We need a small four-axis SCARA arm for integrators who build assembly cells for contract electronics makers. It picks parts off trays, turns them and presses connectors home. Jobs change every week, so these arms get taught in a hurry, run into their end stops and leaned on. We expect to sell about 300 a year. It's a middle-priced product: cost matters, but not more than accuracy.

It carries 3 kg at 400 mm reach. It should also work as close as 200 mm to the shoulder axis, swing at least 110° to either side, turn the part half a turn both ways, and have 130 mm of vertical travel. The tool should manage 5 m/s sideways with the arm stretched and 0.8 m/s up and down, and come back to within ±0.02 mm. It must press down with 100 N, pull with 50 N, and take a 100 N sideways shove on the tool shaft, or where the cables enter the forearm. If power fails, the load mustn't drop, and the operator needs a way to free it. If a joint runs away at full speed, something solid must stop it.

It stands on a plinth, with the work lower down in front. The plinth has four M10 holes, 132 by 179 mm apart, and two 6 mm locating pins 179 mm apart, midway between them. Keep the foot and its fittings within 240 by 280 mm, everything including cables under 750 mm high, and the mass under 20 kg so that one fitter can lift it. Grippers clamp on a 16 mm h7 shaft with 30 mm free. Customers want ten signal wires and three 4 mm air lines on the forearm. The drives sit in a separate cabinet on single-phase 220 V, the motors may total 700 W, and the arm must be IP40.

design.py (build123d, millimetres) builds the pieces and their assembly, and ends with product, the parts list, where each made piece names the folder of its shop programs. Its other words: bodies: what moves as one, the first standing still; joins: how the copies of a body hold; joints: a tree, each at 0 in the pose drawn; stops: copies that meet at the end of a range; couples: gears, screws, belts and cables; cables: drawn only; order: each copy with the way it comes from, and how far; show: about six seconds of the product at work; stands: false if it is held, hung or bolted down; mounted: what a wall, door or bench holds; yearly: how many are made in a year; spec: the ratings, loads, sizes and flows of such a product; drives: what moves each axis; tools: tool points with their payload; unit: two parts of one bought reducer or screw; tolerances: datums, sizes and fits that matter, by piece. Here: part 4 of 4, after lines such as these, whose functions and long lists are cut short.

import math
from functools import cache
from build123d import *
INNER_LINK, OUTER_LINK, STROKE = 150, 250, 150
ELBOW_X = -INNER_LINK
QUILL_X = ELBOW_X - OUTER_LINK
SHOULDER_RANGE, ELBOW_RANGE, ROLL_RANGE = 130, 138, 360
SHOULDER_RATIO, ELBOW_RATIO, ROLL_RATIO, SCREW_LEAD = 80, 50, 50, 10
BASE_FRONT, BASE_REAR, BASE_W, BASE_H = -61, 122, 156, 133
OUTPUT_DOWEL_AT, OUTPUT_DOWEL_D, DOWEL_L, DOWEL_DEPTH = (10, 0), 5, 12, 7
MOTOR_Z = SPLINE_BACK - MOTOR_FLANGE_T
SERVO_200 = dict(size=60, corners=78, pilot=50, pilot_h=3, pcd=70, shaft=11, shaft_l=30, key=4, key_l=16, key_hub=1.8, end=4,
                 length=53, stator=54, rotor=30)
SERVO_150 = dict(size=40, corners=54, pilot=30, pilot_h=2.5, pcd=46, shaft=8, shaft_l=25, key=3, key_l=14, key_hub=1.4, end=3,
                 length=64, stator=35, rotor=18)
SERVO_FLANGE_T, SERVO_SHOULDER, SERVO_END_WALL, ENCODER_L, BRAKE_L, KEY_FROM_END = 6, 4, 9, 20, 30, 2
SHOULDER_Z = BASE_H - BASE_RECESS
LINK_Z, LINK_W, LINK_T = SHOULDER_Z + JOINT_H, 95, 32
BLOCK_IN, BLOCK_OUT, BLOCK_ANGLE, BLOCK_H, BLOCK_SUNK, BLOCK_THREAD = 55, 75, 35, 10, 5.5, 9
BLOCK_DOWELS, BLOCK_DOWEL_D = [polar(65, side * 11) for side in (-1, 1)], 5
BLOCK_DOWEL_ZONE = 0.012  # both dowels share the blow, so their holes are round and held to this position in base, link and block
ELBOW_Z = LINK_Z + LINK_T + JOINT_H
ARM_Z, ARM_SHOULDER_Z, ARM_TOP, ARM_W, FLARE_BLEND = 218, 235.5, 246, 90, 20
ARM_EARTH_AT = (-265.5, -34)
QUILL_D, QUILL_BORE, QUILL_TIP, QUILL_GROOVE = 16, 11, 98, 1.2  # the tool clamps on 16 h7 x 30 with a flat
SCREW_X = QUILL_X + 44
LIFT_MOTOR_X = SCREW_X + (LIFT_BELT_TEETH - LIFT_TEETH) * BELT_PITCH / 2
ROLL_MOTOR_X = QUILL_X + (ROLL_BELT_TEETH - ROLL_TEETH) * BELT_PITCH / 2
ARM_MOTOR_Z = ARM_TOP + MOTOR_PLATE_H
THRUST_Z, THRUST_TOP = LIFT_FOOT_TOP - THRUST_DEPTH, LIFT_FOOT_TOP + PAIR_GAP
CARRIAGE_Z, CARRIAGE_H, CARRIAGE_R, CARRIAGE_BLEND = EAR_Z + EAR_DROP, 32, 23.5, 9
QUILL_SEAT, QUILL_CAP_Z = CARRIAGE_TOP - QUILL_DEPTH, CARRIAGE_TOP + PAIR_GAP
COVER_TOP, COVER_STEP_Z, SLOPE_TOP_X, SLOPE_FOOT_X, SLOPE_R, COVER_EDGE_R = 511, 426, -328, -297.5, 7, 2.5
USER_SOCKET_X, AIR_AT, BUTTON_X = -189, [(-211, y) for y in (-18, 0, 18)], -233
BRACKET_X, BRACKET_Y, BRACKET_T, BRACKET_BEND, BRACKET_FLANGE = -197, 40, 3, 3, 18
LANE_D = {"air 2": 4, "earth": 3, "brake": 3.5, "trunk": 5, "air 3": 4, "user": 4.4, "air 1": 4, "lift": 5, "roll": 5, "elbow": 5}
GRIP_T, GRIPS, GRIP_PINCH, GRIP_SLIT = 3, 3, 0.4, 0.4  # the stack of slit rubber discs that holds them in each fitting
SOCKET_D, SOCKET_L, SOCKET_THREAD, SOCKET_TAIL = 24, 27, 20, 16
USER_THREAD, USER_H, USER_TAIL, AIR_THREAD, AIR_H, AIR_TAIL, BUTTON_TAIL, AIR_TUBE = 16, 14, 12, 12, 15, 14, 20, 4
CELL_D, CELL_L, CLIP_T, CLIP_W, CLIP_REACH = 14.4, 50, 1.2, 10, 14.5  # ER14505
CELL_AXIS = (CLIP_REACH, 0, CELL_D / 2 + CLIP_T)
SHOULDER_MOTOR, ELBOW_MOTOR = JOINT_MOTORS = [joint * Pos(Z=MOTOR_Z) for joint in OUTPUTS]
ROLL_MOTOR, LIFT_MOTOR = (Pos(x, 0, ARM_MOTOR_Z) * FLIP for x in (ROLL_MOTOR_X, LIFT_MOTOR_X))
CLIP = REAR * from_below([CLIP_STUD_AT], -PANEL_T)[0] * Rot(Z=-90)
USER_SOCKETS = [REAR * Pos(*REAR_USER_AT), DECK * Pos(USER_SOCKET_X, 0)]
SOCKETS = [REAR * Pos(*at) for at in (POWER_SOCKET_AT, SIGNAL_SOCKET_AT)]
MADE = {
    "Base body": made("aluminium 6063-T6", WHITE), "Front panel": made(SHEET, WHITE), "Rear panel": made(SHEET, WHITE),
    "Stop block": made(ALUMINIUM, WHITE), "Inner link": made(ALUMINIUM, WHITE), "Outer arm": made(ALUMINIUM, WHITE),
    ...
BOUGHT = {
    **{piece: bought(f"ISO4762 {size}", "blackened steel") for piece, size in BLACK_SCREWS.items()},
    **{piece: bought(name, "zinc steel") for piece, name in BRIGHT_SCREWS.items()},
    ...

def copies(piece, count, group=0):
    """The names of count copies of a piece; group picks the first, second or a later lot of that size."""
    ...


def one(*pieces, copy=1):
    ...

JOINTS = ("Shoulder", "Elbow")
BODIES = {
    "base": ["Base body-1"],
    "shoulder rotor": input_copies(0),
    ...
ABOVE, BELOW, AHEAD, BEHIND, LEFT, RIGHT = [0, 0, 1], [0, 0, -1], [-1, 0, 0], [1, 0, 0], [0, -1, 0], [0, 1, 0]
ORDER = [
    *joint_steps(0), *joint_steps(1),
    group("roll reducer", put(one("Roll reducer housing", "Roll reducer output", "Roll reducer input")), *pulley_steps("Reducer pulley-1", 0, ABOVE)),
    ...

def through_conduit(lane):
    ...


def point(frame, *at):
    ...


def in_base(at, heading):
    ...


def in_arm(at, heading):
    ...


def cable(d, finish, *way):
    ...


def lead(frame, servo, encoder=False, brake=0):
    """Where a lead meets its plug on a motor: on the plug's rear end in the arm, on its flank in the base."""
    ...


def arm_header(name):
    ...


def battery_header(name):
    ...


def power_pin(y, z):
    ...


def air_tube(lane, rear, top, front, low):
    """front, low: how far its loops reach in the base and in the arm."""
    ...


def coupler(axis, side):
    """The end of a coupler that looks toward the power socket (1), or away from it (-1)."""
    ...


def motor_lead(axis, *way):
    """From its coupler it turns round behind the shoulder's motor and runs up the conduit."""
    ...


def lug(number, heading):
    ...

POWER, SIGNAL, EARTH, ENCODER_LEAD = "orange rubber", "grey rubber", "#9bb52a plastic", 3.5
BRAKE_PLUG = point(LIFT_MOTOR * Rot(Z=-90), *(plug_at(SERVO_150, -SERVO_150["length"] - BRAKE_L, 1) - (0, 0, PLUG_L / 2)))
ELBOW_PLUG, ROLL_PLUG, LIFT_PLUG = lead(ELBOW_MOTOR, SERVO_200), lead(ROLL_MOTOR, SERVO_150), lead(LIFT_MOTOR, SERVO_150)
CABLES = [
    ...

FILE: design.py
    cable(6, POWER, power_pin(-5.5, -2), in_base((74, -66, 69), AHEAD), in_base((45, -66, 68), AHEAD), in_base((-10, -48, 66), AHEAD), in_base((-30, -46, 46), BELOW),
          in_base((-10, -45, 26), BEHIND), in_base((50, -38, 34), [1, 0.1, 0.15]), in_base((71, -16, 40), [0, 1, 0.15]), in_base((50, 6, 43), AHEAD), in_base(lead(SHOULDER_MOTOR, SERVO_200), AHEAD)),
    *[cable(LANE_D[axis], POWER, power_pin(*pin), coupler(axis, 1)) for axis, pin in (("lift", (0, -5.5)), ("roll", (1, 0)), ("elbow", (-1.5, 5.5)))],
    motor_lead("elbow", in_arm((*ELBOW_PLUG[:2], 340), BELOW), in_arm(ELBOW_PLUG, BELOW)),
    motor_lead("roll", in_arm((-170, -10, 372), AHEAD), in_arm((-190, -8, 369), [-1, 0.1, -0.3]), in_arm((*ROLL_PLUG[:2], 345), BELOW), in_arm(ROLL_PLUG, BELOW)),
    motor_lead("lift", in_arm((-180, -16, 382), AHEAD), in_arm((-248, -10, 376), [-1, 0.1, -0.1]), in_arm((*LIFT_PLUG[:2], 350), BELOW), in_arm(LIFT_PLUG, BELOW)),
    cable(LANE_D["brake"], "black rubber", in_base(battery_header("brake"), AHEAD), in_base((58, 27, 27), AHEAD), in_base((46, 26, 42), ABOVE), in_base((46, 16, 62), [0, -0.5, 1]),
          in_base((60, 9.5, 76), BEHIND), *through_conduit("brake"), in_arm((-148, 8, 390), [-0.3, -0.1, -1]), in_arm((-170, 1, 373), AHEAD), in_arm((-189, 1, 376), [-1, 0, 0.3]),
          in_arm((-201, 14, 382), RIGHT), in_arm(arm_header("supply"), RIGHT)),
    cable(3, "black rubber", in_arm(arm_header("brake"), LEFT), in_arm((-229, 11, 381), AHEAD), in_arm((-274, 24, 376), [-1, 0.1, -0.1]), in_arm(BRAKE_PLUG, BELOW)),
    cable(2.5, "black rubber", in_arm(arm_header("button"), LEFT), in_arm((-220, 4, 386), [-1, -0.6, 0.3]), in_arm((BUTTON_X, 0, COVER_STEP_Z - BUTTON_TAIL), ABOVE)),
    cable(6, SIGNAL, in_base(point(SOCKETS[1], 0, 0, -SOCKET_TAIL), AHEAD), in_base((81, -32, 31), [0, 1, -0.63]), in_base(battery_header("signal"), BEHIND)),
    cable(ENCODER_LEAD, SIGNAL, in_base(battery_header("shoulder"), AHEAD), in_base((68, 36, 18), [-1, 1, 0.1]), in_base((30, 58, 38), [-1, 0, 0.3]), in_base((-10, 58, 42), AHEAD),
          in_base((-24, 58, 28), BELOW), in_base((-10, 56, 14), BEHIND), in_base((36, 42, 12), [1, -0.6, 0]), in_base((64, 8, 16), [0, -1, 0.2]),
          in_base((50, -6, 22), [-1, 0, 0.15]), in_base(lead(SHOULDER_MOTOR, SERVO_200, True), AHEAD)),
    cable(LANE_D["trunk"], SIGNAL, in_base(battery_header("trunk"), AHEAD), in_base((88, 14.5, 52), ABOVE), *through_conduit("trunk"), in_arm((-152, 9, 400), [0, -0.2, -1]),
          in_arm((-168, 6, 382), AHEAD), in_arm(arm_header("trunk"), RIGHT)),
    cable(ENCODER_LEAD, SIGNAL, in_arm(arm_header("elbow"), LEFT), in_arm((-167, 9, 360), [1, -0.1, -0.2]), in_arm((-132, 6, 350), [1, 0, -0.15]), in_arm(lead(ELBOW_MOTOR, SERVO_200, True), BELOW)),
    cable(ENCODER_LEAD, SIGNAL, in_arm(arm_header("roll"), LEFT), in_arm((-203, 9, 359.5), [-1, -0.7, -0.55]), in_arm(lead(ROLL_MOTOR, SERVO_150, True), BELOW)),
    cable(ENCODER_LEAD, SIGNAL, in_arm(arm_header("lift"), LEFT), in_arm((-230, 5, 366), [-1, -0.2, 0.5]), in_arm((-246, 4, 383), [-0.7, 0, 1]), in_arm((-260, 6, 390), AHEAD),
          in_arm(lead(LIFT_MOTOR, SERVO_150, True, BRAKE_L), BELOW)),
    cable(2, "red plastic", in_base(point(CLIP * Location(CELL_AXIS, (90, 0, 0)), 0, 0, -CELL_L / 2), RIGHT), in_base((96, -3, 104), [-1, -0.4, -0.3]), in_base((86, -22, 76), BELOW),
          in_base((88, -15, 46), [0.3, 0.4, -1]), in_base(battery_header("cell"), BEHIND)),
    cable(LANE_D["user"], "black rubber", in_base(point(USER_SOCKETS[0], 0, 0, -USER_TAIL), AHEAD), in_base((74, 20, 78), [0, -1, -0.9]), *through_conduit("user"),
          in_arm((-175, 0, 400), AHEAD), in_arm(point(USER_SOCKETS[1], 0, 0, -USER_TAIL), ABOVE)),
    air_tube("air 1", 2, 3, 68, 397), air_tube("air 2", 0, 4, 84, 393), air_tube("air 3", 1, 5, 62, 397),
    cable(LANE_D["earth"], EARTH, power_pin(5, 4), in_base((93, -35, 88), [0, 1, 0.6]), in_base((94, -3, 99), [0, 1, 0.4]), in_base(*lug(0, BEHIND))),
    cable(LANE_D["earth"], EARTH, in_base(*lug(3, AHEAD)), in_base((80, 42, 108), [-1, 0.5, 0]), in_base((-20, 48, 96), [-1, 0, -0.2]), in_base((-38, 46, 74), BELOW),
          in_base((-20, 44, 54), BEHIND), in_base((-12, 43.5, 52), [1, 0, -0.5]), in_base(*lug(2, BELOW))),
    cable(LANE_D["earth"], EARTH, in_base(*lug(4, AHEAD)), in_base((94, 11, 89), [0, -0.8, -1]), *through_conduit("earth"), in_arm((-139, 2, 380), [0, -0.1, -1]), in_arm((-158, -10, 356), [-1, -0.5, -0.4]),
          in_arm((-200, -27, 346), [-1, 0, -0.15]), in_arm((-244, -28, 334), [-1, 0, -0.5]), in_arm((ARM_EARTH_AT[0], -26, 290), BELOW), in_arm(*lug(1, BELOW))),
]


def hinge(name, on, moves, x, z, limit=None):
    joint = {"name": name, "type": "hinge", "on": on, "moves": moves, "at": [x, 0, z], "axis": ABOVE}
    return {**joint, "range": [-limit, limit]} if limit else joint


def block_dowel_holes(seat_z, into, joint_x=0):
    """The stop block's dowel holes in a piece, placed from the face that seats and from each other; into is the way they run along z."""
    holes = [[joint_x + x, y, seat_z + into * DOWEL_DEPTH / 2] for x, y in BLOCK_DOWELS]
    return {"general": "ISO 2768-mK", "datums": [[joint_x + (BLOCK_IN + BLOCK_OUT) / 2, 0, seat_z], *holes],
            "features": [{"at": at, "d": BLOCK_DOWEL_D, "size": "H7", "position": BLOCK_DOWEL_ZONE} for at in holes]}


product = {
    "name": "SCARA robot, 3 kg, 400 mm reach",
    "yearly": 300,
    "pieces": {**{piece: {"folder": piece.lower().replace(" ", "_"), **entry} for piece, entry in MADE.items()}, **BOUGHT},
    "bodies": BODIES,
    "joins": [
        *[[f"Lip seal-{j + 1}", f"{JOINTS[j]} housing-1", "press"] for j in range(2)],
        *[[f"Output dowel-{n}", f"Output flange-{n}", "press"] for n in (1, 2)],
        ["Joint dowel-1", "Base body-1", "press"], ["Joint dowel-2", "Outer arm-1", "press"],
        *[[dowel, piece, "press"] for k, piece in enumerate(one("Base body", "Inner link")) for dowel in copies("Block dowel", 2, k)],
        *[[pad, dog, "glue"] for k, dog in enumerate(one("Stop dog", "Elbow dog")) for pad in copies("Stop pad", 2, k)],
        *[[dowel, f"Output flange-{j + 1}", "press"] for j in range(2) for dowel in copies("Cup dowel", 2, j)],
        *[[bush, "Carriage-1", "glue"] for bush in copies("Ball bush", 4)],  # retaining compound
        ["Ball spline nut-1", "Spindle bell-1", "glue"],  # retaining compound of medium strength, with activator on the stainless bore
        *[[f"Buffer-{n + 1}", f"Guide rod-{n % 2 + 1}", "press"] for n in range(4)],
        *[[clinched, "Rear panel-1", "press"] for clinched in copies("Standoff", 4) + copies("Panel stud", 2)],
        *[[standoff, "Harness bracket-1", "press"] for standoff in copies("Standoff", 4, 1)],
        *[[standoff, f"Harness bracket-{k + 1}", "press"] for k in range(2) for standoff in copies("Plate standoff", 2, k)],
        *[[grip, fitting, "press"] for k, fitting in enumerate(one("Conduit elbow", "Conduit gland")) for grip in copies("Cable grip", GRIPS, k)],
        ["Quill plug-1", "Ball spline shaft-1", "press"],
        ["Shaft collar-1", "Ball spline shaft-1", "clamp"],
        ["Cell clip-1", "Encoder cell-1", "clamp"],
    ],
    "joints": [
        hinge("shoulder", "base", "inner link", 0, LINK_Z, SHOULDER_RANGE),
        hinge("elbow", "inner link", "outer arm", ELBOW_X, ARM_Z, ELBOW_RANGE),
        {"name": "lift", "type": "slide", "on": "outer arm", "moves": "carriage", "at": [SCREW_X, 0, CARRIAGE_Z], "axis": ABOVE, "range": [-STROKE, 0]},
        hinge("roll", "carriage", "quill", QUILL_X, QUILL_SEAT, ROLL_RANGE),
        hinge("spindle", "outer arm", "spindle", QUILL_X, ARM_Z),
        hinge("shoulder rotor", "base", "shoulder rotor", 0, SHOULDER_Z + MOTOR_Z),
        hinge("elbow rotor", "outer arm", "elbow rotor", ELBOW_X, ELBOW_Z - MOTOR_Z),
        hinge("ball screw", "outer arm", "ball screw", SCREW_X, THRUST_Z),
        hinge("lift rotor", "outer arm", "lift rotor", LIFT_MOTOR_X, ARM_MOTOR_Z),
        hinge("roll input", "outer arm", "roll input", QUILL_X, ARM_Z),
        hinge("roll rotor", "outer arm", "roll rotor", ROLL_MOTOR_X, ARM_MOTOR_Z),
    ],
    # The controller ends the stroke; the buffers are met 1 further on at each end, and metal no sooner than 6.9
    "stops": [{"joint": "lift", "at": 0, "between": ["Ball bush-1", "Buffer-3"]}, {"joint": "lift", "at": -STROKE, "between": ["Carriage-1", "Buffer-1"]}],
    "couples": [
        {"follows": "shoulder rotor", "drive": "shoulder", "ratio": -SHOULDER_RATIO, "between": ["Shoulder wave generator-1", "Shoulder flexspline-1"], "unit": True},
        {"follows": "elbow rotor", "drive": "elbow", "ratio": ELBOW_RATIO, "between": ["Elbow wave generator-1", "Elbow flexspline-1"], "unit": True},
        {"follows": "ball screw", "drive": "lift", "ratio": -360 / SCREW_LEAD, "between": ["Ball screw-1", "Ball nut-1"], "unit": True},
        {"follows": "lift rotor", "drive": "ball screw", "between": ["Lift motor pulley-1", "Lift pulley-1"], "belt": "Lift belt-1"},
        {"follows": "spindle", "drive": "roll", "ratio": 1, "between": ["Ball spline nut-1", "Ball spline shaft-1"], "unit": True},
        {"follows": "roll input", "drive": "spindle", "ratio": -ROLL_RATIO, "between": ["Roll reducer input-1", "Roll reducer output-1"], "unit": True},
        {"follows": "roll rotor", "drive": "roll input", "between": ["Roll motor pulley-1", "Reducer pulley-1"], "belt": "Roll belt-1"},
    ],
    # The drives hold their current to these ratings, none above what motor and gearing give (peak torque is three times rated):
    #   shoulder 0.64 x 80 x 75 % = 38, and the reducer bears 34 and 74; elbow 0.64 x 50 x 75 % = 24, and the reducer bears 56 at peak;
    #   lift 0.48 N m on a lead of 10 at 90 % = 270 N; roll (0.48 less 0.27 for the sealed unit's drag) x 50 = 10.5.
    "drives": [
        {"joint": "shoulder", "by": ["Joint motor stator-1", "Joint motor rotor-1"], "rated": 34, "peak": 74, "speed": 450},
        {"joint": "elbow", "by": ["Joint motor stator-2", "Joint motor rotor-2"], "rated": 24, "peak": 56, "speed": 720},
        {"joint": "lift", "by": ["Lift motor stator-1", "Lift motor rotor-1"], "rated": 175, "peak": 520, "speed": 1000, "brake": True},
        {"joint": "roll", "by": ["Roll motor stator-1", "Roll motor rotor-1"], "rated": 10.5, "peak": 31, "speed": 720},
    ],
    "tools": [{"on": "Ball spline shaft-1", "at": [QUILL_X, 0, QUILL_TIP], "payload_kg": 3}],
    "tolerances": {"Base body": block_dowel_holes(BASE_H, -1), "Inner link": block_dowel_holes(LINK_T, -1, ELBOW_X), "Stop block": block_dowel_holes(0, 1)},
    "cables": CABLES,
    "order": ORDER,
    "show": [
        {"move": {"shoulder": 25, "elbow": 65, "roll": -90}, "seconds": 1},
        {"move": {"lift": -90}, "seconds": 0.5}, {"move": {"lift": 0}, "seconds": 0.5},
        {"move": {"shoulder": -35, "elbow": -80, "roll": 270}, "seconds": 1.8},
        {"move": {"lift": -90}, "seconds": 0.5}, {"move": {"lift": 0}, "seconds": 0.5},
        {"move": {"shoulder": 0, "elbow": 0, "roll": 0}, "seconds": 1.2},
    ],
    "stands": False,
    "mounted": ["Base body-1"],
    "spec": {"grams": 16800, "volts": 220, "watts": 700, "ip": 40,
             "loads": [{"on": "Ball spline shaft-1", "newtons": 100, "way": ABOVE, "at": [QUILL_X, 0, QUILL_TIP]},
                       {"on": "Ball spline shaft-1", "newtons": 50, "way": BELOW, "at": [QUILL_X, 0, QUILL_TIP]},
                       {"on": "Ball spline shaft-1", "newtons": 100, "way": RIGHT, "at": [QUILL_X, 0, QUILL_TIP]},
                       {"on": "Connector plate-1", "newtons": 100, "way": RIGHT, "at": [BRACKET_X, 0, COVER_STEP_Z]},
                       {"joint": "shoulder", "newton_metres": 74}, {"joint": "elbow", "newton_metres": 56}, {"joint": "roll", "newton_metres": 31}]},
}
